We want to add a folding sit-up bench to the home range: a padded, sloping board for people who train in a bedroom or living room and have nowhere to leave a machine standing. Plan on 30,000 a year at a factory cost of about 32 euros. Besides sit-ups with the feet held, it should allow push-ups, leg raises and arm pulls with both hands. Beginners often can't get back up, so give them a hand pull that helps. It should build to between 100 and 200 N over at least 250 mm, and nothing may fly loose if it breaks. The arm pulls should reach at least 100 N per hand.

Users weigh up to 100 kg and will drop onto it from the side, say 75 mm off the middle. In our own test we put 2.5 times that weight on the middle of the board; it may bend but not collapse. The board should be at least 700 x 250 mm. I'd like three or more slopes, with at least 4 degrees between flattest and steepest. Open, it gets 1.4 x 0.6 m of floor. Folded, it should be no more than 320 mm deep, and folding mustn't need tools. The carton can be 400 mm wide at most, and the bench should weigh 9 kg or less, because one person carries it upstairs. It lives indoors but gets sweat and bare floors.

We have the usual fitness-equipment shop: upholstery, a press shop, laser cutting, turning and milling, tube bending, welding and paint. Suppliers nearby do plastics, castings, extrusions, woodwork, foam, springs and standard hardware.

---

**What the bench has to carry**

A 100 kg user is about 1,000 N. On the middle of the board that bends the frame, and near the high end it loads the rear support. The 2.5-times test puts 2,450 N on the middle. Sitting down 75 mm off centre twists the board on its frame. I take 320 N on each hand for push-ups, 300 N on each hand for leg raises and 250 N on each roller that holds the feet.

**One arched spine**

The feet stand 1,186 mm apart, so the test gives at most 2,450 × 1,186 / 4 = 726 N·m. A 40 x 40 mm tube in S235 steel would fold near 615 N·m with a 1.2 mm wall. With 1.5 mm it would fold at about 760, which leaves only about 4%, and weigh 0.4 kg more. In S355 the 1.2 mm wall folds at about 615 × 355/235 = 929 N·m, so that it is. Two rails of 25 x 25 x 1.5 in the same steel would fold at about 830 N·m together, but weigh half as much again. The post, the leg, the roller rods and the upper bar have the same wall and steel; with the spine they weigh 3.2 kg instead of 4.

A straight spine would need a front leg. I roll the tube to a 1,000 mm radius instead, so that it rises at 43° from the front floor bar and flattens to 13° under the hips. Its low end is then its own leg.

**A post that folds and a leg that slides**

The rear post stands square to the spine's high end and is hinged to it. With a user at the end of the board, the rear foot carries about 700 N, 150 mm behind the pivot: 105 N·m that tries to spread the feet. A bolt alone can't hold that. The hinge bracket, a U in 2.5 mm steel, has two tabs that lie on top of the spine 35 to 75 mm from the pivot. They take the moment as roughly 1.9 kN.

A knob with an M8 stud, 60 mm from the pivot, keeps the post from folding. Draw it out and the post swings 92° until the rear floor bar meets the spine. The same knob then goes into a second hole and keeps the bench folded.

For the slopes, I could lock a fixed post at several hinge angles. Even 4° would put the foot about 275 mm behind the pivot and raise the hinge moment by about two thirds. So a 32 mm square leg slides in the post, with four holes 35 mm apart. Two polypropylene liners guide it. The height knob's 8 mm pin carries the weight, and a shoulder on its M12 stud clamps the leg against the liners.

**Bars for hands and feet**

All bars that carry grips or rollers are 22 mm tube, so one grip and one family of plugs fit them all. A push-up puts 320 N × 184 mm = 59 N·m into the side bar, but a user who leans his full weight on one hand puts in 1,000 N × 184 mm = 184 N·m. A 1.5 mm wall in S235 would fold at about 148, so the side bar has a 2 mm wall in S355, which sees 319 MPa against a yield of 355. The upper bar sees about 161 MPa at the small hole where its set screw seats.

The side grips reach 254 mm out, and that lean mustn't tip the bench. Floor bars of 320 mm would bear on the floor only 133 mm out, so both are 562 mm long, and their caps bear as far out as the grips' ends. The lean puts about 690 N on the nearer front cap, and so 690 N × 254 mm = 175 N·m into the front floor bar, or 118 MPa.

The side and upper bars, 508 and 470 mm long, are wider than the carton, so both come out. The side bar is held by a welded plate and two screws, the upper bar by a set screw and jam nut. They travel loose, and the buyer pushes on their grips and rollers. The rear floor bar comes out with the leg, and the two lie lengthwise in the carton. The front floor bar is welded to the spine; all else that stays on the frame is at most 304 mm wide.

**Help on the way up, and resistance for the arms**

The helping pull is a bar on a steel extension spring, clipped to the top of the post. At 15 N initial tension and 0.4 N/mm it reaches 15 + 0.4 × 300 = 135 N at 300 mm. There a braided cord inside the coils comes taut. It ends the stroke and holds the bar if the spring breaks. The end coils cone down to 16 mm loops, which are bent less hard than full-size ones.

The arm pulls need far more travel. A spring of the same wire, reaching 130 N over 710 mm, would need about 400 mm of closed coils for each hand. Elastic cords 8 mm thick do it instead. They hook to the rear floor bar and end in stirrup handles, which park over the side grips.

**The board**

The board is 300 mm wide and 792 mm long, measured straight. A 9 mm plywood core is pressed to the spine's arch, with 28 mm of foam on top and a PVC leathercloth cover. Three 40 x 6 mm steel straps carry it, with six M6 screws into tee nuts. With 1,000 N 75 mm off the middle and two straps sharing it, the board tilts onto their ends. Each end carries 1,000 × (75 + 36)/(52 + 36)/2 = 630 N, 32 mm out from the spine: about 84 MPa. One strap alone would see about 168. At 4 mm thick it would see 378, far past yield, and people drop onto the board.

**Made 30,000 times**

- Tubes are sawn and drilled in jigs. Spine and post share one stock size to save cost, and only the spine is bent.
- Straps, bar plate and hinge bracket come from progressive dies. That asks for round corners, and for holes kept clear of edges and bends.
- Eyes are bent wire. Welded parts are MIG welded in jigs and powder coated before any plastic goes on, so rod holes leave room for the coat.
- Caps, grips, handles and liners are injection moulded. At 120,000 caps and 180,000 grips a year, one mould design for each pays for itself.
- Rollers and pad are moulded foam. Cover and backing are cut on steel-rule dies, and the cover is sewn to bought piping.
- Bought in: knobs, screws, weld nuts, tee nuts, snap hooks, tube plugs, piping, staples, cords and their crimped fittings.

**Putting it together**

Weld and coat the frame parts. Build the board separately: tee nuts, pad, backing, then the cover, stapled underneath. Press in the square plugs, push on the foot caps and set the liners in the post. Join post and spine with the pivot bolt, fit the lock knob, slide in the leg and fit the height knob. Screw the board on from below. The side and upper bars, the rollers and grips, the spring bar and the cords complete it.

**Check against the brief**

- 100 kg user: met by calculation for the tubes; the hinge bracket's tabs are to be tested. The spine sees 1,000 × 1,186 / 4 = 296 N·m, or 132 MPa; the upper bar 161, and the side bar 319 when one hand takes the full weight, against a yield of 355.
- 2.5-times test: to be tested. By calculation the spine has 929 against 726 N·m, about 28% in hand, but rolling may hollow so thin a wall.
- Sitting down 75 mm off the middle: not met yet. The bench doesn't tip, as the foot caps bear on the floor 254 mm out. A strap that took the whole load alone would see 378 × (4/6)² = 168 MPa, which leaves a factor of 1.4 for the fall. Even a load let go without a drop counts double, so the straps must become about 8 mm thick, for 95 MPa, and then pass a drop test; the model still has 6.
- Board at least 700 x 250 mm: met, 792 x 300.
- Slopes: met. Four settings, against three, take the high end from 13° to 8°, which is 5° against 4.
- Open floor space: met, 1,240 x 569 mm over the feet and about 1,250 long over the height knob at the lowest slope, against 1,400 x 600.
- Folded depth: met, about 260 mm against 320, with the pull bar unclipped. The post's top then sticks out past the spine, so the folded bench is about 1.36 m long, longer than when open.
- Folding without tools: met, one knob.
- Carton width: missed. The front floor bar is 569 mm wide over its caps, against 400. It must come off as well, which would leave 304 mm. Its joint has to hold 770 N × 204 mm = 157 N·m when a user leans on one hand, without crushing the bar's 1 mm wall. That joint is still to be worked out, and the model doesn't have it.
- Helping pull: 300 mm and 135 N, against 250 mm and 100 to 200 N, met by calculation. The spring's life, and the cord's hold on a broken spring, are to be tested; the spring's end loops are the most stressed spot, at an estimated 915 MPa.
- Arm pulls: about 130 N at twice the cord's slack length, against 100 N per hand, to be tested.
- Mass: missed. I estimate 10.4 kg against 9, and 8 mm straps would add 0.2. Lighter foam is the first place to save, but the 9 litres in pad and rollers weigh only 1.4 kg in all, so the frame and the plywood must lose weight too before release. Where the 1.6 kg comes from is still to be worked out, and the model has none of that saving yet.
- Cost: not costed. The shared tube sizes, stamped flat parts and common caps and grips serve it, but the sum against 32 euros has to be made before release.
- Sweat and bare floors: not shown yet. The frame is powder coated, the hardware mostly zinc plated, and soft caps stand on the floor. The coat needs a sweat test, and the caps a test for slipping and marks.

One more point stays open: at the lower slopes the cords go slack, so the parked handles just hang on their grips. Cords about 40 mm shorter should cure that, but their pull at the steepest slope has to be worked out first.

design.py (build123d, millimetres) builds the pieces and their assembly, and ends with product, the parts list, where each made piece names the folder of its shop programs. Its other words: bodies: what moves as one, the first standing still; joins: how the copies of a body hold; joints: a tree, each at 0 in the pose drawn; after: joints that move first; holds_by: the pair that keeps a setting, or hand, or load; loose: taken away before the rest moves; lifted: off the floor for this move; stops: copies that meet at the end of a range; springs: their two ends; cables: drawn only; order: each copy with the way it comes from, and how far; show: about six seconds of the product at work; comes_out: pulls right out; slack: loose by nature, but captive; carries: the load of its use; yearly: how many are made in a year; spec: the ratings, loads, sizes and flows of such a product; turn: leaves its place by turning. Part 1 of 2:

FILE: design.py
"""Folding sit-up bench with a spring handle and two pull cords."""
import math

from build123d import *


# Tube stock
TUBE, TUBE_R = 40, 3  # spine and post
WALL, SIDE_WALL, BAR_WALL = 1.2, 2, 1  # square tubes and cross bars; side bar; floor bars and pull bar
LEG = 32  # the leg slides in the post's liners
BAR_D = 45  # floor bars
ROD_D, ROD_HOLE, WELD_HOLE = 22, 23, 22.5  # all cross bars; holes with room for the coat, and for a welded rod
BOLT_HOLE = 9  # for M8

# Spine: stations run along its middle from the front floor bar
STEEP, SLOPE = 43, 13  # rise at the low and at the high end
SPINE_R, ARC_FROM, SPINE_END = 1000, 50, 1150
ARC_TO = ARC_FROM + SPINE_R * math.radians(STEEP - SLOPE)
SPINE_TIP, LEG_TIP = 11, 14.5  # sawn ends, from the floor bar's axis, before coping
LOW_ROD_AT, SIDE_BAR_AT = 88, 340
STRAPS_AT = (230, 600, 880)

# Hinge
PIVOT_AT = SPINE_END - 20
PIVOT_OUT, LOCK_PITCH, LOCK_EDGE = 36, 60, 15  # post's face to pivot, pivot to lock holes, lock holes to the cheek's edge
BRACKET_T, BRACKET_R, BRACKET_GAP, BRACKET_CORNER = 2.5, 2.5, 41, 12
BRACKET_UP, BRACKET_DOWN, BRACKET_ROOT = 16, 28, 10  # the back above and below the pivot; where the cheeks widen
TAB_W, TAB_L = 40, 14  # two tabs lie on the spine when the post is open, and bear the load
BRACKET_L = PIVOT_OUT + LOCK_PITCH + LOCK_EDGE
CHEEK = BRACKET_GAP / 2 + BRACKET_T
CHEEK_EDGE = [(BRACKET_UP, BRACKET_L, 0), (-LOCK_EDGE / 2, BRACKET_L, BRACKET_CORNER), (-LOCK_PITCH - LOCK_EDGE, PIVOT_OUT + LOCK_EDGE / 2, BRACKET_CORNER),
              (-LOCK_PITCH - LOCK_EDGE, PIVOT_OUT - LOCK_EDGE, BRACKET_CORNER), (-BRACKET_DOWN, BRACKET_ROOT, BRACKET_R)]  # up, out, corner radius

# Post and leg: heights run along the post from the spine's middle
POST_TOP, UPPER_BAR_AT, EYE_AT, ANKLE_ROD_AT = 230, 133, 203, -12
POST_FOOT, KNOB_UP, KNOB_HOLE = -266.5, 50, 13
KNOB_AT = POST_FOOT + KNOB_UP
LEG_L, LEG_PITCH, LEG_HOLES, LEG_HOLE = 250, 35, 4, 8.5
LINER_L, LINER_T, LINER_GAP, LINER_FLANGE, LINER_DRAFT = 100, 2.5, 15, 2.2, 0.5  # two channels, with the knob's stud between them
PEG_D, PEG_HOLE = 9.6, 10  # a peg on each liner stands in the post's wall
LEG_PLAY = (TUBE - LEG) / 2 - WALL - LINER_T  # a side
LEG_SHIFT = LEG_PLAY - ((LEG - LINER_GAP) / 2 - TUBE_R) * math.tan(math.radians(LINER_DRAFT))  # the height knob presses the leg forward onto the liners
POST_CROSS_HOLES = ((UPPER_BAR_AT, ROD_HOLE), (ANKLE_ROD_AT, WELD_HOLE), (KNOB_AT, PEG_HOLE))
POST_BACK_HOLES = ((UPPER_BAR_AT, BOLT_HOLE), (KNOB_AT, KNOB_HOLE))  # set screw and height knob

# Bars and what they carry
FLOOR_BAR_L, ROLLER_ROD_L, UPPER_BAR_L, SIDE_BAR_L, PULL_BAR_L = 562, 296, 470, 508, 286
CAP_D, CAP_L, CAP_EDGE, CAP_GROOVES, CAP_GROOVE = 54, 30, 2, 18, 2
CAP_END, CAP_BORE, DRAFT = 3.5, 44.4, 1  # the soft cap stretches over the bar
RED_ROLLER, BLACK_ROLLER = (76, 124), (70, 112)  # diameter, length
ROLLER_BORE, ROLLER_EDGE, ROLLER_FROM = 20, 6, TUBE / 2 + 0.5  # the bores stretch over the rods
SEAT_D = 5  # in the upper bar, for its set screw's point
GRIP_D, GRIP_L, GRIP_BORE, COLLAR_D, COLLAR_L = 29, 100, 21.5, 32, 9
STUD_D, STUD_H, STUD_PITCH, STUDS, STUD_ROWS = 8, 1, 20, 4, 4
STRAP_L, STRAP_W, STRAP_T, STRAP_R, SCREW_X, SCREW_HOLE = 104, 40, 6, 5, 36, 8
PLATE_L, PLATE_W, PLATE_T, PLATE_R, PLATE_BORE, PLATE_PITCH = 86, 34, 2.5, 12, 22.2, 64  # on the side bar
EYE_WIRE, EYE_R, BAR_EYE_R, EYE_LEG = 5, 15, 9, 10

# Board: drawn about the station BOARD_AT, where it lies level
BOARD_AT, BOARD_FRONT, BOARD_REAR = 400, 262, 530
BOARD_W, BOARD_CORNER, BOARD_EDGE, PIPING_D = 300, 32, 7, 3
BACKING_T, CORE_T, PAD_T, COVER_T = 0.5, 9, 28, 0.7
WRAP, ALLOWANCE = 25, 6  # the hem under the core; the cloth inside the seam
BAND_JOINT = 0.4  # the two bands meet at the middle of each end
UNDERSIDE = TUBE / 2 + STRAP_T
CORE_LOW = UNDERSIDE + BACKING_T
PAD_LOW = CORE_LOW + CORE_T
BOARD_TOP = PAD_LOW + PAD_T + COVER_T
SEAM = BOARD_TOP - BOARD_EDGE - PIPING_D / 2
CORE_INSET = PIPING_D + COVER_T
CORE_FRONT, CORE_REAR = 425, 352  # from the end of the arc
BACKING_INSET = CORE_INSET + 2
STAPLE_INSET, STAPLE_PITCH, STAPLE_ROWS = 15, 50, (157, 916)  # the last are the end rows' stations

# Spring handle
PULL_BAR_AT, HOOK_DIP = 910, 46  # where the bar lies; how far the hook hangs below square to the post
SPRING_D, SPRING_WIRE, SPRING_COILS = 24, 2.3, 75  # 0.4 N/mm on an initial tension of 15 N
LOOP_D, SPRING_CONE = 16, 5  # the end coils cone down to small loops, which are bent less hard
STROKE, LIFT, SWING = 300, 45, 105  # until the safety cord is taut, 135 N; the hook's swing to a lying and to an upright user
SAFETY_D = 3  # cord inside the spring

# Cord handles
HANDLE_X, HANDLE_D, HANDLE_L, HANDLE_BORE, FLANGE_D, FLANGE_L = 173, 22, 118, 15.5, 24, 6
BOW_W, BOW_T = 18, 5.5
BOW_L, BOW_TIP = 105, 16  # the bow runs to a rounded point, so that the cord loads it in tension
NOSE_D, NOSE_L, CORD_HOLE, CORD_D, CORD_X = 15, 16, 8.5, 8, 100
STOP_D, STOP_L = 15, 12  # crimped cord stop in the handle
FERRULE_L, FERRULE_T, FERRULE_AT = 25, 2, 20  # closes the cord's loop, so far from the hook's wire
FLOP = 120  # the hooks swing down as the post folds
UNHOOK, CURL, SHOULDER = 110, 35, (0, 300, 900)  # the hand takes the handle off the grip, then swings it about the shoulder
BOW_R = (HANDLE_L - FLANGE_L) / 2
NOSE_AT = BOW_L - 7

# Bought parts
WASHER_T, SPLIT = 1.6, 0.4
LOCK_WASHER_6, LOCK_WASHER_8 = (6.8, 11.8, 1.6), (8.8, 14.8, 2)  # DIN 127 B pressed flat: bore, diameter, thickness
PLUG_HEAD, PLUG_DEEP, PLUG_SKIN, PLUG_RIB = 4, 13, 1.6, 1.2  # ribbed plugs for 22 round and 40 square tube
PLUG_TIGHT = 0.04  # a side; the ribs are drawn as they sit, folded back by the tube
M8, PITCH, M12, PITCH_12 = 8, 1.25, 12, 1.75
NUT_AF, NUT_H, BIG_NUT_AF, BIG_NUT_H = 14, 6.5, 19, 9.5  # square weld nuts DIN 928 M8 and M12
STAR_40, STAR_50 = (40, 26, 14), (50, 34, 20)  # knobs: diameter, height, hub
LOCK_STUD, HEIGHT_STUD, PIN_D, PIN_L = 55, 18, 8, 7  # the height knob's stud ends in a plain pin
PLATE_SCREW_L, SET_SCREW_L, SET_SCREW_TIP = 16, 25, 2
TEE_M, TEE_H, TEE_FLANGE, TEE_T, TEE_BARREL = 6, 9, 19, 1.3, 7.7
STAPLE_CROWN, STAPLE_LEG, STAPLE_T, STAPLE_W = 12.8, 8, 0.65, 0.95  # type 80
HOOK_L, HOOK_WIRE, HOOK_WIDE, HOOK_EYE, HOOK_RIVET, HOOK_TIP = 60, 6, 30, 9, 9.9, 33  # DIN 5299 C
HOOK_SMALL, HOOK_BIG = (HOOK_EYE + HOOK_WIRE) / 2, (HOOK_WIDE - HOOK_WIRE) / 2
HOOK_HIGH = HOOK_L - 1.5 * HOOK_WIRE - HOOK_BIG

UP, DOWN = (Align.CENTER, Align.CENTER, Align.MIN), (Align.CENTER, Align.CENTER, Align.MAX)
ACROSS, OVER, BACK = Rot(0, 90, 0), Rot(180, 0, 0), Rot(-90, 0, 0)  # turn z to +x, to -z and to +y
SIDES = (Rot(0, -90, 0), ACROSS)  # z points outward: left, right


def on_spine(station, height=0):
    """A place on the spine, with y along it and z square to it."""
    turned = math.degrees((min(max(station, ARC_FROM), ARC_TO) - ARC_FROM) / SPINE_R)
    return Rot(STEEP, 0, 0) * Pos(0, min(station, ARC_FROM), -SPINE_R) * Rot(-turned, 0, 0) * Pos(0, max(station - ARC_TO, 0), SPINE_R + height)


def on_board(station, height=0):
    return on_spine(BOARD_AT).inverse() * on_spine(station, height)


def rise(a, b):
    """The angle at which the line from a to b climbs, in side view."""
    return math.degrees(math.atan2(b.Z - a.Z, b.Y - a.Y))


FRAME = Pos(0, 0, CAP_D / 2)
BOARD = FRAME * on_spine(BOARD_AT)
PIVOT = FRAME * on_spine(PIVOT_AT)
LOCK = PIVOT * Pos(0, -LOCK_PITCH, 0)
POST = PIVOT * Pos(0, PIVOT_OUT + TUBE / 2, 0)
LEG_AXIS = POST * Pos(0, -LEG_SHIFT, 0)
LEG_REACH = (LEG_AXIS.position.Z - CAP_D / 2) / math.cos(math.radians(SLOPE))
FOOT = LEG_AXIS * Pos(0, 0, -LEG_REACH)
FOLD_ARM = Vector(LEG_REACH, PIVOT_OUT + TUBE / 2 - LEG_SHIFT)
FOLDED = 90 + math.degrees(math.atan2(FOLD_ARM.Y, FOLD_ARM.X) - math.asin((TUBE + BAR_D) / 2 / FOLD_ARM.length))  # the floor bar meets the spine
BRACKET_HOLES = [Vector(0, PIVOT_OUT) + Vector(0, out).rotate(Axis.Z, turn) for out, turn in ((0, 0), (LOCK_PITCH, 0), (LOCK_PITCH, FOLDED))]  # pivot, open, folded
HINGE_HOLES_AT = (PIVOT_AT, PIVOT_AT - LOCK_PITCH)
LEG_HOLES_AT = [LEG_REACH + KNOB_AT - k * LEG_PITCH for k in range(LEG_HOLES)]
BOARD_SCREWS = [(x, station) for station in STRAPS_AT for x in (-SCREW_X, SCREW_X)]
PLATE_HOLES = [ACROSS * Pos(0, y, 0) for y in (-PLATE_PITCH / 2, PLATE_PITCH / 2)]  # from the side bar's middle


def square_section(size, wall):
    with BuildSketch() as section:
        RectangleRounded(size, size, TUBE_R)
        RectangleRounded(size - 2 * wall, size - 2 * wall, TUBE_R - wall, mode=Mode.SUBTRACT)
    return section.sketch


def make_spine():
    stations = [on_spine(s).position for s in (SPINE_TIP, ARC_FROM, BOARD_AT, ARC_TO, SPINE_END)]
    with BuildPart() as spine:
        with BuildLine():
            Line(*stations[:2])
            ThreePointArc(*stations[1:4])
            Line(*stations[3:])
        with BuildSketch(Plane(on_spine(SPINE_TIP) * BACK)):
            add(square_section(TUBE, WALL))
        sweep()
        with Locations(ACROSS):
            Hole(BAR_D / 2)  # cope for the floor bar
        with Locations(on_spine(SIDE_BAR_AT) * ACROSS):
            Hole(ROD_HOLE / 2)
        with Locations(on_spine(SIDE_BAR_AT)), Locations(*PLATE_HOLES):
            Cylinder(BOLT_HOLE / 2, TUBE, align=UP, mode=Mode.SUBTRACT)  # under the weld nuts
        with Locations(*[on_spine(s) * ACROSS for s in HINGE_HOLES_AT]):
            Hole(BOLT_HOLE / 2)
    return spine.part


def make_post():
    with BuildPart() as post:
        with BuildSketch(Plane.XY.offset(POST_FOOT)):
            add(square_section(TUBE, WALL))
        extrude(amount=POST_TOP - POST_FOOT)
        for z, d in POST_CROSS_HOLES:
            with Locations(Pos(0, 0, z) * ACROSS):
                Hole(d / 2)
        for z, d in POST_BACK_HOLES:
            with Locations(Pos(0, 0, z) * BACK):
                Cylinder(d / 2, TUBE, align=UP, mode=Mode.SUBTRACT)
    return post.part


def make_leg():
    with BuildPart() as leg:
        with BuildSketch(Plane.XY.offset(LEG_TIP)):
            add(square_section(LEG, WALL))
        extrude(amount=LEG_L)
        with Locations(ACROSS):
            Hole(BAR_D / 2)  # cope for the floor bar
        with Locations(*[Pos(0, 0, z) * BACK for z in LEG_HOLES_AT]):
            Hole(LEG_HOLE / 2)  # through both walls: the leg locks either way round
    return leg.part


def liner_block(half, low, high):
    """A drafted block from the liner's open side out to x = half."""
    with BuildPart() as block:
        with BuildSketch(Plane.YZ.offset(LINER_GAP / 2)), Locations((0, (low + high) / 2)):
            Rectangle(2 * half, high - low)
        extrude(amount=half - LINER_GAP / 2, taper=LINER_DRAFT)
        fillet(block.faces().sort_by(Axis.X)[-1].edges().filter_by(Axis.Z), TUBE_R)
    return block.part


def liner_channel():
    return liner_block(LEG / 2 + LEG_PLAY, -LINER_L, 2 * LINER_L)


def make_leg_liner():
    """The post's lower end lies on z = 0. The leg keeps the peg in its hole."""
    with BuildPart() as liner:
        add(liner_block(TUBE / 2 - WALL, -LINER_FLANGE / 2, LINER_L))
        add(liner_block(TUBE / 2, -LINER_FLANGE, 0))
        with Locations(Pos(0, 0, KNOB_UP) * ACROSS):
            Cylinder(PEG_D / 2, TUBE / 2, align=UP)
        add(liner_channel(), mode=Mode.SUBTRACT)
        split(bisect_by=Plane.YZ.offset(LINER_GAP / 2))
    return liner.part


def round_tube(length, d=ROD_D, wall=WALL):
    """A tube along x."""
    with BuildPart() as tube:
        with BuildSketch(Plane.YZ):
            Circle(d / 2)
            Circle(d / 2 - wall, mode=Mode.SUBTRACT)
        extrude(amount=length / 2, both=True)
    return tube.part


def make_floor_bar():
    return round_tube(FLOOR_BAR_L, BAR_D, BAR_WALL)


def make_roller_rod():
    return round_tube(ROLLER_ROD_L)


def make_upper_bar():
    with BuildPart() as bar:
        add(round_tube(UPPER_BAR_L))
        with Locations(BACK):
            Cylinder(SEAT_D / 2, ROD_D, align=UP, mode=Mode.SUBTRACT)
    return bar.part


def make_side_bar():
    return round_tube(SIDE_BAR_L, wall=SIDE_WALL)


def make_pull_bar():
    return round_tube(PULL_BAR_L, wall=BAR_WALL)


def make_strap():
    with BuildPart() as strap:
        with BuildSketch():
            RectangleRounded(STRAP_L, STRAP_W, STRAP_R)
            with GridLocations(2 * SCREW_X, 0, 2, 1):
                Circle(SCREW_HOLE / 2, mode=Mode.SUBTRACT)
        extrude(amount=STRAP_T)
    return strap.part


def make_bar_plate():
    """Welded round the side bar and screwed to two nuts on the spine: the bar neither turns nor slides, and needs no hole."""
    with BuildPart() as plate:
        with BuildSketch():
            RectangleRounded(PLATE_W, PLATE_L, PLATE_R)
            Circle(PLATE_BORE / 2, mode=Mode.SUBTRACT)
            with GridLocations(0, PLATE_PITCH, 1, 2):
                Circle(BOLT_HOLE / 2, mode=Mode.SUBTRACT)
        extrude(amount=PLATE_T)
    return plate.part


def u_section(depth):
    """Bent strip round the spine, with its back on the x axis."""
    with BuildSketch() as section:
        RectangleRounded(2 * CHEEK, 2 * depth, BRACKET_R + BRACKET_T, align=(Align.CENTER, Align.MIN))
        with Locations((0, BRACKET_T)):
            RectangleRounded(BRACKET_GAP, 2 * depth, BRACKET_R, align=(Align.CENTER, Align.MIN), mode=Mode.SUBTRACT)
        split(bisect_by=Plane.XZ.offset(-depth))
    return section.sketch


def make_hinge_bracket():
    """A U with its back on z = 0 and its cheeks rising; y runs up the post."""
    with BuildPart() as bracket:
        with BuildSketch(Plane.XZ):
            add(u_section(BRACKET_L))
        extrude(amount=BRACKET_L, both=True)
        with BuildSketch(Plane.YZ) as cheek:
            Polygon((-BRACKET_DOWN, 0), (BRACKET_UP, 0), *[corner[:2] for corner in CHEEK_EDGE], align=None)
            for up, out, radius in CHEEK_EDGE[1:]:
                fillet(cheek.vertices().sort_by_distance((up, out))[0], radius)
            with Locations(*BRACKET_HOLES):
                Circle(BOLT_HOLE / 2, mode=Mode.SUBTRACT)
        extrude(amount=TUBE, both=True, mode=Mode.INTERSECT)
        with BuildSketch(Plane((0, TUBE / 2 + BRACKET_T, BRACKET_L), x_dir=(1, 0, 0), z_dir=(0, 0, -1))):
            add(u_section(TUBE / 2 + BRACKET_T - BRACKET_UP))
            Rectangle(BRACKET_GAP - 2 * TAB_L, TUBE, mode=Mode.SUBTRACT)
        extrude(amount=TAB_W)
    return bracket.part


def make_eye(r=EYE_R):
    """A wire U that stands on z = 0."""
    with BuildPart() as eye:
        with BuildLine(Plane.XZ):
            Line((-r, 0), (-r, EYE_LEG))
            CenterArc((0, EYE_LEG), r, 180, -180)
            Line((r, EYE_LEG), (r, 0))
        with BuildSketch(), Locations((-r, 0)):
            Circle(EYE_WIRE / 2)
        sweep()
    return eye.part


def make_bar_eye():
    return make_eye(BAR_EYE_R)


def arch(low, high):
    """A wide band that follows the spine between two heights."""
    with BuildPart() as band:
        with BuildSketch(Plane.YZ):
            with BuildLine():
                sides = [[tuple(on_board(s, h).position)[1:] for s in (ARC_FROM, BOARD_AT, ARC_TO, SPINE_END)] for h in (low, high)]
                for points in sides:
                    ThreePointArc(*points[:3])
                    Line(*points[2:])
                for end in (0, -1):
                    Line(sides[0][end], sides[1][end])
            make_face()
        extrude(amount=BOARD_W, both=True)
    return band.part


def layer(low, high, inset, edge=0):
    """A layer of the board, set in from its outline, with its top edge rounded."""
    with BuildPart() as slab:
        with BuildSketch(), Locations((0, (BOARD_REAR - BOARD_FRONT) / 2)):
            RectangleRounded(BOARD_W - 2 * inset, BOARD_FRONT + BOARD_REAR - 2 * inset, BOARD_CORNER - inset)
        extrude(amount=BOARD_W / 2, both=True)
        add(arch(low, high), mode=Mode.INTERSECT)
        if edge:
            fillet(top_rim(slab.part), edge)
    return slab.part


def top_rim(slab):
    edges = [e for f in slab.faces() if f.normal_at().Z > 0.5 for e in f.edges()]
    return [e for e in edges if edges.count(e) == 1]


def make_core():
    """Its ends are square to its straight part."""
    with BuildPart() as core:
        with BuildSketch(Plane(on_board(ARC_TO))), Locations((0, (CORE_REAR - CORE_FRONT) / 2)):
            RectangleRounded(BOARD_W - 2 * CORE_INSET, CORE_FRONT + CORE_REAR, BOARD_CORNER - CORE_INSET)
        extrude(amount=BOARD_W, both=True)
        add(arch(CORE_LOW, PAD_LOW), mode=Mode.INTERSECT)
        with Locations(*[on_board(s, CORE_LOW) * Pos(x, 0, 0) for x, s in BOARD_SCREWS]):
            Hole(TEE_BARREL / 2)
    return core.part


def make_backing():
    with BuildPart() as backing:
        add(layer(UNDERSIDE, CORE_LOW, BACKING_INSET))
        with Locations(*[on_board(s, CORE_LOW) * Pos(x, 0, 0) for x, s in BOARD_SCREWS]):
            Hole(TEE_BARREL / 2)
    return backing.part


def make_pad():
    return layer(PAD_LOW, PAD_LOW + PAD_T, CORE_INSET, BOARD_EDGE - COVER_T)


# Cover, piping and bands are sewn through their three allowances, which the foam takes up; drawn level
def make_cover():
    low = SEAM + COVER_T / 2
    with BuildPart() as cover:
        add(layer(low, BOARD_TOP, PIPING_D, BOARD_EDGE))
        add(layer(low + COVER_T, BOARD_TOP - COVER_T, CORE_INSET, BOARD_EDGE - COVER_T), mode=Mode.SUBTRACT)
        add(layer(PAD_LOW, low + 2 * COVER_T, PIPING_D + ALLOWANCE), mode=Mode.SUBTRACT)
    return cover.part


def make_right_band():
    high = SEAM - COVER_T / 2
    with BuildPart() as band:
        add(layer(UNDERSIDE - COVER_T, high, PIPING_D))
        add(layer(UNDERSIDE, high - COVER_T, CORE_INSET), mode=Mode.SUBTRACT)
        add(layer(PAD_LOW, BOARD_TOP, PIPING_D + ALLOWANCE), mode=Mode.SUBTRACT)
        add(layer(0, PAD_LOW, PIPING_D + WRAP), mode=Mode.SUBTRACT)  # the hem wraps under the core
        split(bisect_by=Plane.YZ.offset(BAND_JOINT / 2))
    return band.part


def make_left_band():
    return mirror(make_right_band(), Plane.YZ)


def make_piping():
    seam = Wire(top_rim(layer(PAD_LOW, SEAM, PIPING_D / 2)))
    with BuildPart() as piping:
        add(layer(SEAM - COVER_T / 2, SEAM + COVER_T / 2, PIPING_D / 2))  # sewing flange
        add(layer(PAD_LOW, BOARD_TOP, PIPING_D + ALLOWANCE), mode=Mode.SUBTRACT)
        with BuildSketch(Plane(seam @ 0, z_dir=seam % 0)):
            Circle(PIPING_D / 2)
        sweep(path=seam)
    return piping.part


def roller(d, length):
    with BuildPart() as foam:
        Cylinder(d / 2, length, align=UP)
        fillet(foam.edges().filter_by(GeomType.CIRCLE), ROLLER_EDGE)
        Hole(ROLLER_BORE / 2)
    return foam.part


def make_red_roller():
    return roller(*RED_ROLLER)


def make_black_roller():
    return roller(*BLACK_ROLLER)

def make_grip():
    with BuildPart() as grip:
        with Locations(*[(0, 0, (k - (STUDS - 1) / 2) * STUD_PITCH) for k in range(STUDS)]), PolarLocations(GRIP_D / 2, STUD_ROWS), Locations(ACROSS):
            Cylinder(STUD_D / 2, 4 * STUD_H)
        Cylinder(GRIP_D / 2 + STUD_H, GRIP_L, mode=Mode.INTERSECT)
        Cylinder(GRIP_D / 2, GRIP_L)
        with Locations((0, 0, (GRIP_L - COLLAR_L) / 2), (0, 0, (COLLAR_L - GRIP_L) / 2)):
            Cylinder(COLLAR_D / 2, COLLAR_L)
        fillet([e for e in grip.edges().filter_by(GeomType.CIRCLE) if e.radius == COLLAR_D / 2], 1)
        Hole(GRIP_BORE / 2)
    return grip.part


def make_foot_cap():
    """The tube's end seats on z = 0."""
    with BuildPart() as cap:
        with BuildSketch(Plane.XY.offset(CAP_END - CAP_L)):
            Circle(CAP_D / 2)
        extrude(amount=CAP_L, taper=DRAFT)
        fillet(cap.edges().sort_by(Axis.Z)[-1], CAP_EDGE)
        with Locations((0, 0, CAP_END - CAP_L)), PolarLocations(CAP_D / 2, CAP_GROOVES):
            add(cored(CAP_GROOVE, CAP_L), mode=Mode.SUBTRACT)
        Cylinder(CAP_BORE / 2, CAP_L, align=DOWN, mode=Mode.SUBTRACT)
    return cap.part

def cored(d, length):
    """A drafted hole that widens along z."""
    return Solid.make_cone(d / 2, d / 2 + length * math.tan(math.radians(DRAFT)), length)


def make_cord_handle():
    """A stirrup: hollow grip along z, bow and cord nose toward +y."""
    with BuildPart() as handle:
        with BuildSketch(Plane.XZ):
            neck = HANDLE_L / 2 - FLANGE_L
            Polygon((0, 0), (HANDLE_D / 2, 0), (HANDLE_D / 2, neck - 2), (HANDLE_D / 2 - 0.5, neck - 1), (FLANGE_D / 2, neck), (FLANGE_D / 2, HANDLE_L / 2), (0, HANDLE_L / 2), align=None)
            mirror(about=Plane.XZ)
        revolve(axis=Axis.Z)
        with BuildLine(mode=Mode.PRIVATE) as bow:
            tip = CenterArc((BOW_L - BOW_TIP, 0), BOW_TIP, 45, -90)
            TangentArc(tip @ 0, (0, BOW_R), tangent=-(tip % 0))
            TangentArc(tip @ 1, (0, -BOW_R), tangent=tip % 1)
        path = Plane.YZ * bow.wire()
        with BuildSketch(Plane(path @ 0, x_dir=(1, 0, 0), z_dir=path % 0)):
            Ellipse(BOW_W / 2, BOW_T / 2)
        sweep(path=path)
        with BuildSketch():
            Polygon((0, NOSE_AT), (NOSE_D / 2, NOSE_AT + 1), (NOSE_D / 2, NOSE_AT + NOSE_L - 1), (0, NOSE_AT + NOSE_L), align=None)
        revolve(axis=Axis.Y)
        with Locations(Pos(), OVER):
            add(cored(HANDLE_BORE, HANDLE_L), mode=Mode.SUBTRACT)
        with Locations(Pos(0, NOSE_AT, 0) * BACK):
            add(cored(CORD_HOLE, NOSE_L), mode=Mode.SUBTRACT)
    return handle.part


def make_spring():
    half, r, end = SPRING_COILS * SPRING_WIRE / 2, SPRING_D / 2, LOOP_D / 2
    outside = [(end, -half), (r, SPRING_CONE - half), (r, half - SPRING_CONE), (end, half)]
    with BuildPart() as spring:
        with BuildSketch(Plane.XZ), Locations((0, SPRING_L / 2)):
            Polygon(*outside, *[(x - SPRING_WIRE, z) for x, z in reversed(outside)], align=None)
        revolve(axis=Axis.Z)
        with Locations(*[Pos(0, 0, z) * BACK for z in (end, SPRING_L - end)]):
            Torus(end - SPRING_WIRE / 2, SPRING_WIRE / 2)
    return spring.part


def make_ferrule():
    """Crimped on the doubled cord."""
    with BuildPart() as ferrule:
        with BuildSketch():
            SlotCenterToCenter(CORD_D, CORD_D + 2 * FERRULE_T, rotation=90)
            SlotCenterToCenter(CORD_D, CORD_D, rotation=90, mode=Mode.SUBTRACT)
        extrude(amount=FERRULE_L)
    return ferrule.part


def make_cord_stop():
    with BuildPart() as stop:
        Cylinder(STOP_D / 2, STOP_L, align=UP)
        Hole(CORD_D / 2)
    return stop.part


def tube_plug(size, wall, corner=None):
    """A ribbed plug; the tube's end lies on z = 0."""
    sleeve = wall + PLUG_RIB
    steps = [(0, 0, PLUG_HEAD), (sleeve, -PLUG_DEEP, PLUG_DEEP), *[(wall - PLUG_TIGHT, -3 * k, 1) for k in range(1, 5)], (sleeve + PLUG_SKIN, -PLUG_DEEP, PLUG_DEEP)]
    with BuildPart() as plug:
        for inset, z, height in steps:
            with BuildSketch(Plane.XY.offset(z)):
                if corner:
                    RectangleRounded(size - 2 * inset, size - 2 * inset, max(corner - inset, 0.5))
                else:
                    Circle(size / 2 - inset)
            extrude(amount=height, mode=Mode.SUBTRACT if inset > sleeve else Mode.ADD)
        fillet(plug.faces().sort_by(Axis.Z)[-1].edges(), PLUG_HEAD * 0.4)
    return plug.part


def make_round_plug():
    return tube_plug(ROD_D, WALL)


def make_pull_bar_plug():
    return tube_plug(ROD_D, BAR_WALL)


def make_side_bar_plug():
    return tube_plug(ROD_D, SIDE_WALL)


def make_square_plug():
    return tube_plug(TUBE, WALL, TUBE_R)


def make_weld_nut(d=M8, across=NUT_AF, height=NUT_H):
    with BuildPart() as nut:
        Box(across, across, height, align=UP)
        Hole(d / 2)
    return nut.part


def make_lock_nut(across=13, height=6.8, collar=2.4):
    with BuildPart() as nut:
        with BuildSketch():
            RegularPolygon(across / 2, 6, major_radius=False)
        extrude(amount=height)
        Cylinder(across / 2 - 0.5, height + collar, align=UP)
        Hole(M8 / 2)
    return nut.part


def washer(bore, d, thickness=WASHER_T, split=0):
    with BuildPart() as ring:
        Cylinder(d / 2, thickness, align=UP)
        Hole(bore / 2)
        if split:
            Box(d, split, thickness, align=(Align.MIN, Align.CENTER, Align.MIN), mode=Mode.SUBTRACT)
    return ring.part


def button_screw(d, length, key):
    """ISO 7380."""
    with BuildPart() as screw:
        Cylinder(0.875 * d, 0.55 * d, align=UP)
        fillet(screw.edges().sort_by(Axis.Z)[-1], 0.5 * d)
        with BuildSketch(Plane.XY.offset(0.55 * d)):
            RegularPolygon(key / 2, 6, major_radius=False)
        extrude(amount=-0.35 * d, mode=Mode.SUBTRACT)
        Cylinder(d / 2, length, align=DOWN)
        chamfer(screw.edges().sort_by(Axis.Z)[0], 0.6)
    return screw.part


def make_set_screw(key=4):
    """ISO 4027; its tip lies on z = 0."""
    with BuildPart() as screw:
        Cylinder(M8 / 2, SET_SCREW_L, align=UP)
        chamfer(screw.edges().sort_by(Axis.Z)[0], (M8 - SET_SCREW_TIP) / 2)
        with BuildSketch(Plane.XY.offset(SET_SCREW_L)):
            RegularPolygon(key / 2, 6, major_radius=False)
        extrude(amount=-key, mode=Mode.SUBTRACT)
    return screw.part


def star_grip(d, height, hub, stud):
    with BuildPart() as knob:
        with BuildSketch(Plane.XY.offset(height / 2)) as star:
            Circle(d / 2)
            with PolarLocations(d * 0.56, 7):
                Circle(d * 0.15, mode=Mode.SUBTRACT)
            fillet(star.vertices(), d * 0.06)
        extrude(amount=height / 2)
        fillet(knob.faces().sort_by(Axis.Z)[-1].edges(), d * 0.04)
        Cylinder(hub / 2, height / 2, align=UP)
        add(stud, mode=Mode.SUBTRACT)
    return knob.part


def knob_stud(d, length, pin=0):
    """Its hexagon head is moulded into the knob."""
    with BuildPart() as stud:
        with BuildSketch(Plane.XY.offset(1.6 * d)):
            RegularPolygon(0.75 * d, 6, major_radius=False)
        extrude(amount=0.6 * d)
        Cylinder(d / 2, 1.6 * d, align=UP)
        Cylinder(d / 2, length, align=DOWN)
        if pin:
            Cylinder(PIN_D / 2, length + pin, align=DOWN)
        chamfer(stud.edges().sort_by(Axis.Z)[0], 0.75)
    return stud.part


def make_tee_nut():
    with BuildPart() as tee:  # driven into the core; its four prongs are left out
        Cylinder(TEE_FLANGE / 2, TEE_T, align=UP)
        Cylinder(TEE_BARREL / 2, TEE_H - TEE_T, align=DOWN)
        Hole(TEE_M / 2)
    return tee.part


def make_staple():
    with BuildPart() as staple:
        with BuildSketch(Plane.XZ):
            with Locations((0, STAPLE_T)):
                Rectangle(STAPLE_CROWN, STAPLE_LEG, align=(Align.CENTER, Align.MAX))
            Rectangle(STAPLE_CROWN - 2 * STAPLE_T, STAPLE_LEG, align=(Align.CENTER, Align.MAX), mode=Mode.SUBTRACT)
        extrude(amount=STAPLE_W / 2, both=True)
    return staple.part


def make_snap_hook():
    turn = 180 + 2 * HOOK_SKEW
    with BuildPart() as hook:
        with BuildLine(Plane.XZ):  # from the gate's tip over the wide end, down the back and round to the rivet
            Line((HOOK_SMALL, HOOK_TIP), (HOOK_SMALL, HOOK_HIGH))
            top = CenterArc((HOOK_SMALL - HOOK_BIG, HOOK_HIGH), HOOK_BIG, 0, turn)
            end = CenterArc((0, HOOK_EYE / 2), HOOK_SMALL, turn, 360 - turn)
            Line(top @ 1, end @ 0)
            Line(end @ 1, (HOOK_SMALL, HOOK_RIVET + HOOK_WIRE / 2))
        with BuildSketch(Plane((HOOK_SMALL, 0, HOOK_RIVET + HOOK_WIRE / 2))):
            Circle(HOOK_WIRE / 2)
        sweep()
        with Locations(*[(HOOK_SMALL, s * HOOK_WIRE * 0.68, z) for s in (-1, 1) for z in (HOOK_RIVET + HOOK_WIRE * 0.25, HOOK_TIP - HOOK_WIRE * 0.1)]):
            Box(2 * HOOK_WIRE, HOOK_WIRE, 2 * HOOK_WIRE, mode=Mode.SUBTRACT)  # both ends are flattened for the gate's forks
        with Locations(Pos(HOOK_SMALL, 0, HOOK_RIVET) * BACK):
            Hole(0.175 * HOOK_WIRE + 0.05)
    return hook.part


def make_hook_gate():
    with BuildPart() as gate, Locations((HOOK_SMALL, 0, HOOK_RIVET)):
        with Locations((0, 0, -HOOK_WIRE / 2)):
            Cylinder(HOOK_WIRE / 2, HOOK_TIP - HOOK_RIVET + 1.34 * HOOK_WIRE, align=UP)
        Box(2 * HOOK_WIRE, 0.4 * HOOK_WIRE, 1.56 * HOOK_WIRE, mode=Mode.SUBTRACT)  # fork round the rivet
        with Locations((0, 0, HOOK_TIP - HOOK_RIVET - 0.15 * HOOK_WIRE)):
            Box(2 * HOOK_WIRE, 0.4 * HOOK_WIRE, 2 * HOOK_WIRE, align=UP, mode=Mode.SUBTRACT)  # fork round the hook's end
        with Locations(BACK):
            Cylinder(0.175 * HOOK_WIRE, HOOK_WIRE)  # rivet
    return gate.part


# A snap hook that hangs along +z, from the middle of an eye's wire
HOOK_SKEW = math.degrees(math.atan2(HOOK_BIG - HOOK_SMALL, HOOK_HIGH - HOOK_EYE / 2))
HOOK_SEAT = HOOK_BIG - (HOOK_WIRE + EYE_WIRE) / 2
HOOK_REACH = HOOK_SEAT + math.hypot(HOOK_BIG - HOOK_SMALL, HOOK_HIGH - HOOK_EYE / 2) + HOOK_SMALL
HUNG = Pos(0, 0, HOOK_SEAT) * OVER * Rot(0, HOOK_SKEW, 0) * Pos(HOOK_BIG - HOOK_SMALL, 0, -HOOK_HIGH)
EDGEWISE = Rot(0, 0, 90)

# The spring runs from the post's hook to the pull bar's eye
POST_EYE = POST * Pos(0, -TUBE / 2, EYE_AT) * Rot(90, 0, 0)
EYE_MIDDLE = POST_EYE * Pos(0, 0, EYE_LEG)
SPRING_HOOK = EYE_MIDDLE * Rot(HOOK_DIP, 0, 0) * Pos(0, 0, EYE_R)
SPRING_TOP = (SPRING_HOOK * Pos(0, 0, HOOK_REACH)).position
PULL_AT = (FRAME * on_spine(PULL_BAR_AT, BOARD_TOP + COLLAR_D / 2)).position
PULL = Pos(PULL_AT) * Rot(rise(PULL_AT, SPRING_TOP), 0, 0) * BACK
SPRING_FROM = ROD_D / 2 + EYE_LEG + BAR_EYE_R - EYE_WIRE / 2 - SPRING_WIRE
SPRING_L = (SPRING_TOP - PULL_AT).length - SPRING_FROM + HOOK_WIRE / 2 + SPRING_WIRE

# Each cord runs from a hook on the rear floor bar to a handle that is parked over a side grip
SIDE_BAR = FRAME * on_spine(SIDE_BAR_AT)
CORD_RISE = rise(SIDE_BAR.position, FOOT.position)
CORD_EYE = Pos(FOOT.position) * Rot(90 + CORD_RISE, 0, 0) * Pos(0, 0, BAR_D / 2)  # in line with the cord
CORD_HOOKS = [CORD_EYE * Pos(x, 0, EYE_LEG + EYE_R) * EDGEWISE for x in (-CORD_X, CORD_X)]
HOOKS = [place * HUNG for place in (SPRING_HOOK, *CORD_HOOKS)]
PARKED = Pos(SIDE_BAR.position) * Rot(CORD_RISE, 0, 0)
HANDLES = [PARKED * Pos(x, -(GRIP_D + HANDLE_D) / 2, 0) for x in (-HANDLE_X, HANDLE_X)]
CORD_LOOPS = [place * Pos(0, 0, HOOK_REACH) for place in CORD_HOOKS]
HANDLE_STOPS = [place * Pos(0, NOSE_AT + 0.5, 0) * Rot(90, 0, 0) for place in HANDLES]

LOW_ROD = FRAME * on_spine(LOW_ROD_AT, (TUBE + ROD_D) / 2)
ANKLE_ROD = POST * Pos(0, 0, ANKLE_ROD_AT + (ROD_D - WELD_HOLE) / 2)
UPPER_BAR = POST * Pos(0, (ROD_D - ROD_HOLE) / 2, UPPER_BAR_AT)  # its set screw presses it forward; it comes out to fit the carton
SET_SCREW = UPPER_BAR * BACK * Pos(0, 0, (ROD_D - SEAT_D + SET_SCREW_TIP) / 2)
SET_NUT = POST * Pos(0, TUBE / 2, UPPER_BAR_AT) * BACK
GRIPPED = [(PARKED, SIDE_BAR_L), (UPPER_BAR, UPPER_BAR_L), (Pos(PULL_AT) * Rot(SLOPE, 0, 0), PULL_BAR_L)]
PLATE_NUTS = [SIDE_BAR * place * Pos(0, 0, TUBE / 2) for place in PLATE_HOLES]
LOCK_KNOB = LOCK * ACROSS * Pos(0, 0, CHEEK)  # draws both cheeks onto the spine
FOLDED_LOCK = PIVOT * Rot(FOLDED, 0, 0) * Pos(0, -LOCK_PITCH, 0)
HEIGHT_NUT = POST * Pos(0, TUBE / 2, KNOB_AT) * BACK
HEIGHT_KNOB = HEIGHT_NUT * Pos(0, 0, (LEG - TUBE) / 2 - LEG_SHIFT + HEIGHT_STUD)  # the pin bears the weight; the shoulder clamps the leg, with the hub clear of the nut

# Staples run along the hem: x, station and turn
STAPLE_X = BOARD_W / 2 - STAPLE_INSET
STAPLES = [(side * STAPLE_X, s, 90) for side in (-1, 1) for s in range(STAPLE_ROWS[0] + 30, STAPLE_ROWS[1], STAPLE_PITCH)]
STAPLES += [(k * STAPLE_PITCH, s, 0) for s in STAPLE_ROWS for k in range(-2, 3)]
STAPLES += [(side * (STAPLE_X - 5), s + 5 * inward, 45 * side * inward) for s, inward in zip(STAPLE_ROWS, (1, -1)) for side in (-1, 1)]


def pair(place, out):
    """Left and right of a place, so far out, with z pointing outward."""
    return [place * side * Pos(0, 0, out) for side in SIDES]


if __name__ == "__main__":
    floor_bar, rod, eye, strap, cap = make_floor_bar(), make_roller_rod(), make_eye(), make_strap(), make_foot_cap()
    red, black, grip, handle = make_red_roller(), make_black_roller(), make_grip(), make_cord_handle()
    round_plug, square_plug, weld_nut, liner, ferrule = make_round_plug(), make_square_plug(), make_weld_nut(), make_leg_liner(), make_ferrule()
    hook, gate, tee_nut, staple, cord_stop = make_snap_hook(), make_hook_gate(), make_tee_nut(), make_staple(), make_cord_stop()
    board_screw, board_washer, plate_screw, large_washer = button_screw(6, 20, 4), washer(6.4, 12), button_screw(M8, PLATE_SCREW_L, 5), washer(8.4, 16)
    lock_stud, height_stud = knob_stud(M8, LOCK_STUD), knob_stud(M12, HEIGHT_STUD, PIN_L)
    under_straps = [FRAME * on_spine(s, TUBE / 2) * Pos(x, 0, 0) * OVER for x, s in BOARD_SCREWS]
    on_plate = [place * Pos(0, 0, NUT_H + PLATE_T) for place in PLATE_NUTS]
    assembly = Compound(children=[
        FRAME * make_spine(),  # Spine-1
        *[place * floor_bar for place in (FRAME, FOOT)],  # Floor bar
        *[place * rod for place in (LOW_ROD, ANKLE_ROD)],  # Roller rod
        *[FRAME * on_spine(s, TUBE / 2) * strap for s in STRAPS_AT],  # Strap
        POST * make_post(),  # Post-1
        POST * Pos(0, -TUBE / 2, 0) * Rot(90, 0, 0) * make_hinge_bracket(),  # Hinge bracket-1
        FOOT * make_leg(),  # Leg-1
        *[POST * Pos(0, 0, POST_FOOT) * Rot(0, 0, turn) * liner for turn in (180, 0)],  # Leg liner
        SIDE_BAR * make_side_bar(),  # Side bar-1
        SIDE_BAR * ACROSS * Pos(0, 0, TUBE / 2 + NUT_H) * make_bar_plate(),  # Bar plate-1
        UPPER_BAR * make_upper_bar(),  # Upper bar-1
        PULL * make_pull_bar(),  # Pull bar-1
        POST_EYE * EDGEWISE * eye,  # Eye-1
        *[CORD_EYE * Pos(x, 0, 0) * eye for x in (-CORD_X, CORD_X)],  # Eye
        PULL * Pos(0, 0, ROD_D / 2) * make_bar_eye(),  # Bar eye-1
        *[place * weld_nut for place in (*PLATE_NUTS, pair(LOCK, CHEEK)[0], pair(FOLDED_LOCK, CHEEK)[0], SET_NUT)],  # Weld nut
        HEIGHT_NUT * make_weld_nut(M12, BIG_NUT_AF, BIG_NUT_H),  # Height nut-1
        SET_SCREW * make_set_screw(),  # Set screw-1
        SET_NUT * Pos(0, 0, NUT_H) * make_lock_nut(height=4, collar=0),  # Jam nut-1
        *[place * large_washer for place in on_plate],  # Plate washer
        *[place * Pos(0, 0, WASHER_T) * washer(*LOCK_WASHER_8, SPLIT) for place in on_plate],  # Plate lock washer
        *[place * Pos(0, 0, WASHER_T + LOCK_WASHER_8[2]) * plate_screw for place in on_plate],  # Plate screw
        pair(PIVOT, CHEEK + WASHER_T)[1] * button_screw(M8, 60, 5),  # Pivot bolt-1
        *[place * large_washer for place in pair(PIVOT, CHEEK)],  # Pivot washer
        pair(PIVOT, CHEEK + WASHER_T)[0] * make_lock_nut(),  # Lock nut-1
        LOCK_KNOB * star_grip(*STAR_40, lock_stud),  # Lock knob-1
        LOCK_KNOB * lock_stud,  # Lock stud-1
        HEIGHT_KNOB * star_grip(*STAR_50, height_stud),  # Height knob-1
        HEIGHT_KNOB * height_stud,  # Height stud-1
        *[place * cap for bar in (FRAME, FOOT) for place in pair(bar, FLOOR_BAR_L / 2)],  # Foot cap
        *[place * red for place in pair(LOW_ROD, ROLLER_FROM) + pair(ANKLE_ROD, CHEEK + 0.5)],  # Red roller
        *[place * black for place in pair(UPPER_BAR, ROLLER_FROM)],  # Black roller
        *[place * Rot(0, 0, 180 / STUD_ROWS) * grip for bar, length in GRIPPED for place in pair(bar, (length - GRIP_L) / 2)],  # Grip
        *[place * round_plug for bar, length in GRIPPED[1:2] + [(LOW_ROD, ROLLER_ROD_L), (ANKLE_ROD, ROLLER_ROD_L)] for place in pair(bar, length / 2)],  # Round plug
        *[place * make_pull_bar_plug() for place in pair(PULL, PULL_BAR_L / 2)],  # Pull bar plug
        *[place * make_side_bar_plug() for place in pair(PARKED, SIDE_BAR_L / 2)],  # Side bar plug
        FRAME * on_spine(SPINE_END) * BACK * square_plug,  # Spine plug-1
        POST * Pos(0, 0, POST_TOP) * square_plug,  # Post plug-1
        BOARD * make_core(),  # Core-1
        BOARD * make_pad(),  # Pad-1
        BOARD * make_backing(),  # Backing-1
        BOARD * make_cover(),  # Cover-1
        BOARD * make_left_band(),  # Left band-1
        BOARD * make_right_band(),  # Right band-1
        BOARD * make_piping(),  # Piping-1
        *[FRAME * on_spine(s, PAD_LOW) * Pos(x, 0, 0) * tee_nut for x, s in BOARD_SCREWS],  # Tee nut
        *[FRAME * on_spine(s, UNDERSIDE - COVER_T) * Pos(x, 0, 0) * Rot(0, 0, turn) * OVER * staple for x, s, turn in STAPLES],  # Staple
        *[place * board_washer for place in under_straps],  # Board washer
        *[place * Pos(0, 0, WASHER_T) * washer(*LOCK_WASHER_6, SPLIT) for place in under_straps],  # Board lock washer
        *[place * Pos(0, 0, WASHER_T + LOCK_WASHER_6[2]) * board_screw for place in under_straps],  # Board screw
        *[place * hook for place in HOOKS],  # Snap hook
        *[place * gate for place in HOOKS],  # Hook gate
        PULL * Pos(0, 0, SPRING_FROM) * EDGEWISE * make_spring(),  # Spring-1
        *[place * handle for place in HANDLES],  # Cord handle

        *[place * cord_stop for place in HANDLE_STOPS],  # Cord stop
        *[place * Pos(0, 0, FERRULE_AT) * ferrule for place in CORD_LOOPS],  # Ferrule
    ])


def at(place, x=0, y=0, z=0):
    return list((place * Pos(x, y, z)).position)


def way(place, x=0, y=0, z=1):
    return list(Vector(at(place, x, y, z)) - place.position)


def copies(name, *numbers):
    return [f"{name}-{n}" for n in numbers]


def made(name, material, finish, **more):
    return {name: {"folder": name.lower().replace(" ", "_"), "material": material, "finish": finish, **more}}


def bought(name, what, material, finish, grams, **more):
    return {name: {"bought": what, "material": material, "finish": finish, "grams": grams, **more}}


def thread(male, d, pitch, start, end):
    return [{"male": male, "d": d, "pitch": pitch, "from": [0, 0, start], "to": [0, 0, end]}]


def star_knob(name, what, d, pitch, length, grams, stud_grams):
    return {**bought(f"{name} knob", what, "pa6, glass-filled", "black plastic", grams),
            **bought(f"{name} stud", what, "zinc steel", "zinc steel", stud_grams, threads=thread(True, d, pitch, 0, -length))}


def cord_loop(body, wire):
    """From the cord's tail through the ferrule, round the hook's wire and back through the ferrule."""
    r, far = (HOOK_WIRE + CORD_D) / 2, FERRULE_AT + FERRULE_L
    strand = [(CORD_D / 2, far + CORD_D), (CORD_D / 2, FERRULE_AT), (r, 0)]
    return [*[[body, at(wire, y=y, z=z), way(wire, z=-1)] for y, z in strand], [body, at(wire, z=-r), way(wire, y=-1, z=0)],
            *[[body, at(wire, y=-y, z=z), way(wire)] for y, z in reversed(strand)]]

def put(names, direction, travel):
    return {"put": names if isinstance(names, list) else [names], "from": direction, "travel": travel}


def both(name, first, travel):
    """A left and a right copy, each from its own side."""
    return [put(f"{name}-{first}", LEFT, travel), put(f"{name}-{first + 1}", RIGHT, travel)]


def group(name, first, *steps):
    return {"group": name, "steps": [{"put": [first]}, *steps]}


LEFT, RIGHT, HANDS = [-1, 0, 0], [1, 0, 0], ("left", "right")
KINK = HOOK_DIP + SLOPE - rise(PULL_AT, SPRING_TOP)  # between hook and spring, while the bar lies on the board
STEEL, STRONG, BLACK = "mild steel S235", "mild steel S355", "#1c1c1e paint"
SNAP_HOOK = "snap hook DIN 5299 C 60 x 6, zinc steel, 120 kg"
ROUND_PLUG, SQUARE_PLUG = "tube end plug for tube dia. 22 x 1-2", "tube end plug for tube 40 x 40 x 1-2.5"
UNLOCKED, PIN_CLEAR, PIN_OUT = 360 * LOCK_STUD / PITCH, 360 * (PIN_L + 1) / PITCH_12, 360 * HEIGHT_STUD / PITCH_12
SHORTEST = LEG_REACH + POST_FOOT - LINER_FLANGE - BAR_D / 2
FLOPPED = {f"{side} hook": FLOP for side in HANDS}
STAPLE_NAMES = copies("Staple", *range(1, len(STAPLES) + 1))

product = {
    "name": "Folding sit-up bench",
    "yearly": 30000,
    "pieces": {
        **{k: v for name in ("Spine", "Post", "Leg", "Roller rod", "Upper bar", "Side bar") for k, v in made(name, STRONG, BLACK).items()},
        **{k: v for name in ("Floor bar", "Bar plate", "Pull bar", "Strap", "Hinge bracket", "Eye", "Bar eye") for k, v in made(name, STEEL, BLACK).items()},
        **made("Foot cap", "TPE", "#222224 plastic"),
        **made("Cord handle", "PP", "#141416 plastic"),
        **made("Leg liner", "PP", "black plastic"),
        **made("Grip", "TPE", "#d2142e plastic"),
        **made("Red roller", "foam", "#ea1c38 foam"),
        **made("Black roller", "foam", "#18181a foam"),
        **made("Core", "plywood", "plywood"),
        **made("Pad", "foam", "#d8d2b8 foam"),
        **made("Backing", "fabric", "black fabric"),
        **{k: v for name in ("Cover", "Left band", "Right band") for k, v in made(name, "PVC", "#33363a leather", set=True, flexible=True).items()},  # leathercloth
        **made("Spring", "spring steel", "zinc steel"),
        **bought("Piping", "upholstery piping 3 mm with sewing flange", "TPE", "#202124 plastic", 28),
        **bought("Cord stop", "crimp stop for 8 mm elastic cord", "aluminium", "aluminium", 4),
        **bought("Ferrule", "oval crimp ferrule for 8 mm elastic cord", "aluminium", "aluminium", 6),
        **bought("Round plug", ROUND_PLUG, "polyethylene", "black plastic", 2.4),
        **bought("Pull bar plug", ROUND_PLUG, "polyethylene", "black plastic", 2.4),
        **bought("Side bar plug", ROUND_PLUG, "polyethylene", "black plastic", 2.4),
        **bought("Spine plug", SQUARE_PLUG, "polyethylene", "black plastic", 9),
        **bought("Post plug", SQUARE_PLUG, "polyethylene", "black plastic", 9),
        **bought("Weld nut", "square weld nut DIN 928 M8, unplated", "mild steel", BLACK, 7, threads=thread(False, M8, PITCH, 0, NUT_H)),
        **bought("Height nut", "square weld nut DIN 928 M12, unplated", "mild steel", BLACK, 18, threads=thread(False, M12, PITCH_12, 0, BIG_NUT_H)),
        **star_knob("Lock", f"star knob 40, M8x{LOCK_STUD} stud, DIN 6336", M8, PITCH, LOCK_STUD, 16.5, 31),
        **star_knob("Height", f"locking knob 50 for telescopic tubes, M12x{HEIGHT_STUD} stud with pin {PIN_D} x {PIN_L}", M12, PITCH_12, HEIGHT_STUD, 34, 51),
        **bought("Set screw", f"cone point set screw ISO 4027 M8x{SET_SCREW_L}", "zinc steel", "zinc steel", 7, threads=thread(True, M8, PITCH, (M8 - SET_SCREW_TIP) / 2, SET_SCREW_L)),
        "Jam nut": {"bought": "ISO4035 M8"},
        **bought("Tee nut", "tee nut M6 x 9, four prongs, steel", "mild steel", "zinc steel", 3.8, threads=thread(False, TEE_M, 1, TEE_T - TEE_H, TEE_T)),
        **bought("Staple", "staple 80/8, crown 12.8 x leg 8, upholstery", "zinc steel", "zinc steel", 0.13),
        **bought("Snap hook", SNAP_HOOK, "mild steel", "zinc steel", 21.8),
        **bought("Hook gate", SNAP_HOOK, "mild steel", "zinc steel", 6.2),
        "Pivot bolt": {"bought": "ISO7380 M8x60"},
        "Pivot washer": {"bought": "ISO7089 M8"},
        "Lock nut": {"bought": "ISO7040 M8"},
        "Plate screw": {"bought": f"ISO7380 M8x{PLATE_SCREW_L}"},
        "Plate washer": {"bought": "ISO7089 M8"},
        **bought("Plate lock washer", "spring lock washer M8, DIN 127 B, 8.1 x 14.8 x 2", "zinc steel", "zinc steel", 1.6),
        **bought("Board lock washer", "spring lock washer M6, DIN 127 B, 6.1 x 11.8 x 1.6", "zinc steel", "zinc steel", 0.9),
        "Board screw": {"bought": "ISO7380 M6x20"},
        "Board washer": {"bought": "ISO7089 M6"},
    },
    "bodies": {
        "frame": ["Spine-1"],
        "post": ["Post-1", "Hinge bracket-1", "Eye-1", "Upper bar-1", "Set screw-1", "Jam nut-1", "Roller rod-2", "Post plug-1", "Pivot bolt-1", "Lock nut-1", *copies("Pivot washer", 1, 2),
                 "Height nut-1", *copies("Weld nut", 3, 4, 5), *copies("Leg liner", 1, 2), *copies("Red roller", 3, 4), *copies("Black roller", 1, 2), *copies("Grip", 3, 4), *copies("Round plug", 1, 2, 5, 6)],
        "leg": ["Leg-1", "Floor bar-2", *copies("Eye", 2, 3), *copies("Foot cap", 3, 4)],
        "lock knob": ["Lock knob-1", "Lock stud-1"],
        "height knob": ["Height knob-1", "Height stud-1"],
        "hook": ["Snap hook-1"],
        "gate": ["Hook gate-1"],
        "pull bar": ["Pull bar-1", "Bar eye-1", *copies("Grip", 5, 6), *copies("Pull bar plug", 1, 2)],
        "left handle": ["Cord handle-1", "Cord stop-1"],
        "right handle": ["Cord handle-2", "Cord stop-2"],
        "left hook": ["Snap hook-2", "Hook gate-2", "Ferrule-1"],
        "right hook": ["Snap hook-3", "Hook gate-3", "Ferrule-2"],
    },
    "joins": [
        # MIG welds
        *[["Spine-1", other, "weld"] for other in ("Floor bar-1", "Roller rod-1", *copies("Weld nut", 1, 2), *copies("Strap", 1, 2, 3))],
        *[["Post-1", other, "weld"] for other in ("Hinge bracket-1", "Roller rod-2", "Eye-1", "Weld nut-5", "Height nut-1")],
        *[["Floor bar-2", other, "weld"] for other in ("Leg-1", *copies("Eye", 2, 3))],
        *[["Hinge bracket-1", nut, "weld"] for nut in copies("Weld nut", 3, 4)],
        ["Side bar-1", "Bar plate-1", "weld"],
        ["Pull bar-1", "Bar eye-1", "weld"],
        *[[f"{name}-{k + 1}", bars[k // 2], "press"] for name, bars in (
            ("Foot cap", copies("Floor bar", 1, 2)), ("Red roller", copies("Roller rod", 1, 2)), ("Black roller", ["Upper bar-1"]),
            ("Grip", ["Side bar-1", "Upper bar-1", "Pull bar-1"]), ("Round plug", ["Upper bar-1", *copies("Roller rod", 1, 2)]), ("Side bar plug", ["Side bar-1"]), ("Pull bar plug", ["Pull bar-1"]),
        ) for k in range(2 * len(bars))],
        ["Spine plug-1", "Spine-1", "press"],
        ["Post plug-1", "Post-1", "press"],
        *[[name, "Core-1", "press"] for name in copies("Tee nut", *range(1, len(BOARD_SCREWS) + 1))],  # held by their prongs and screws
        ["Pad-1", "Core-1", "glue"],
        *[["Piping-1", panel, "sew"] for panel in ("Cover-1", "Left band-1", "Right band-1")],
    ],
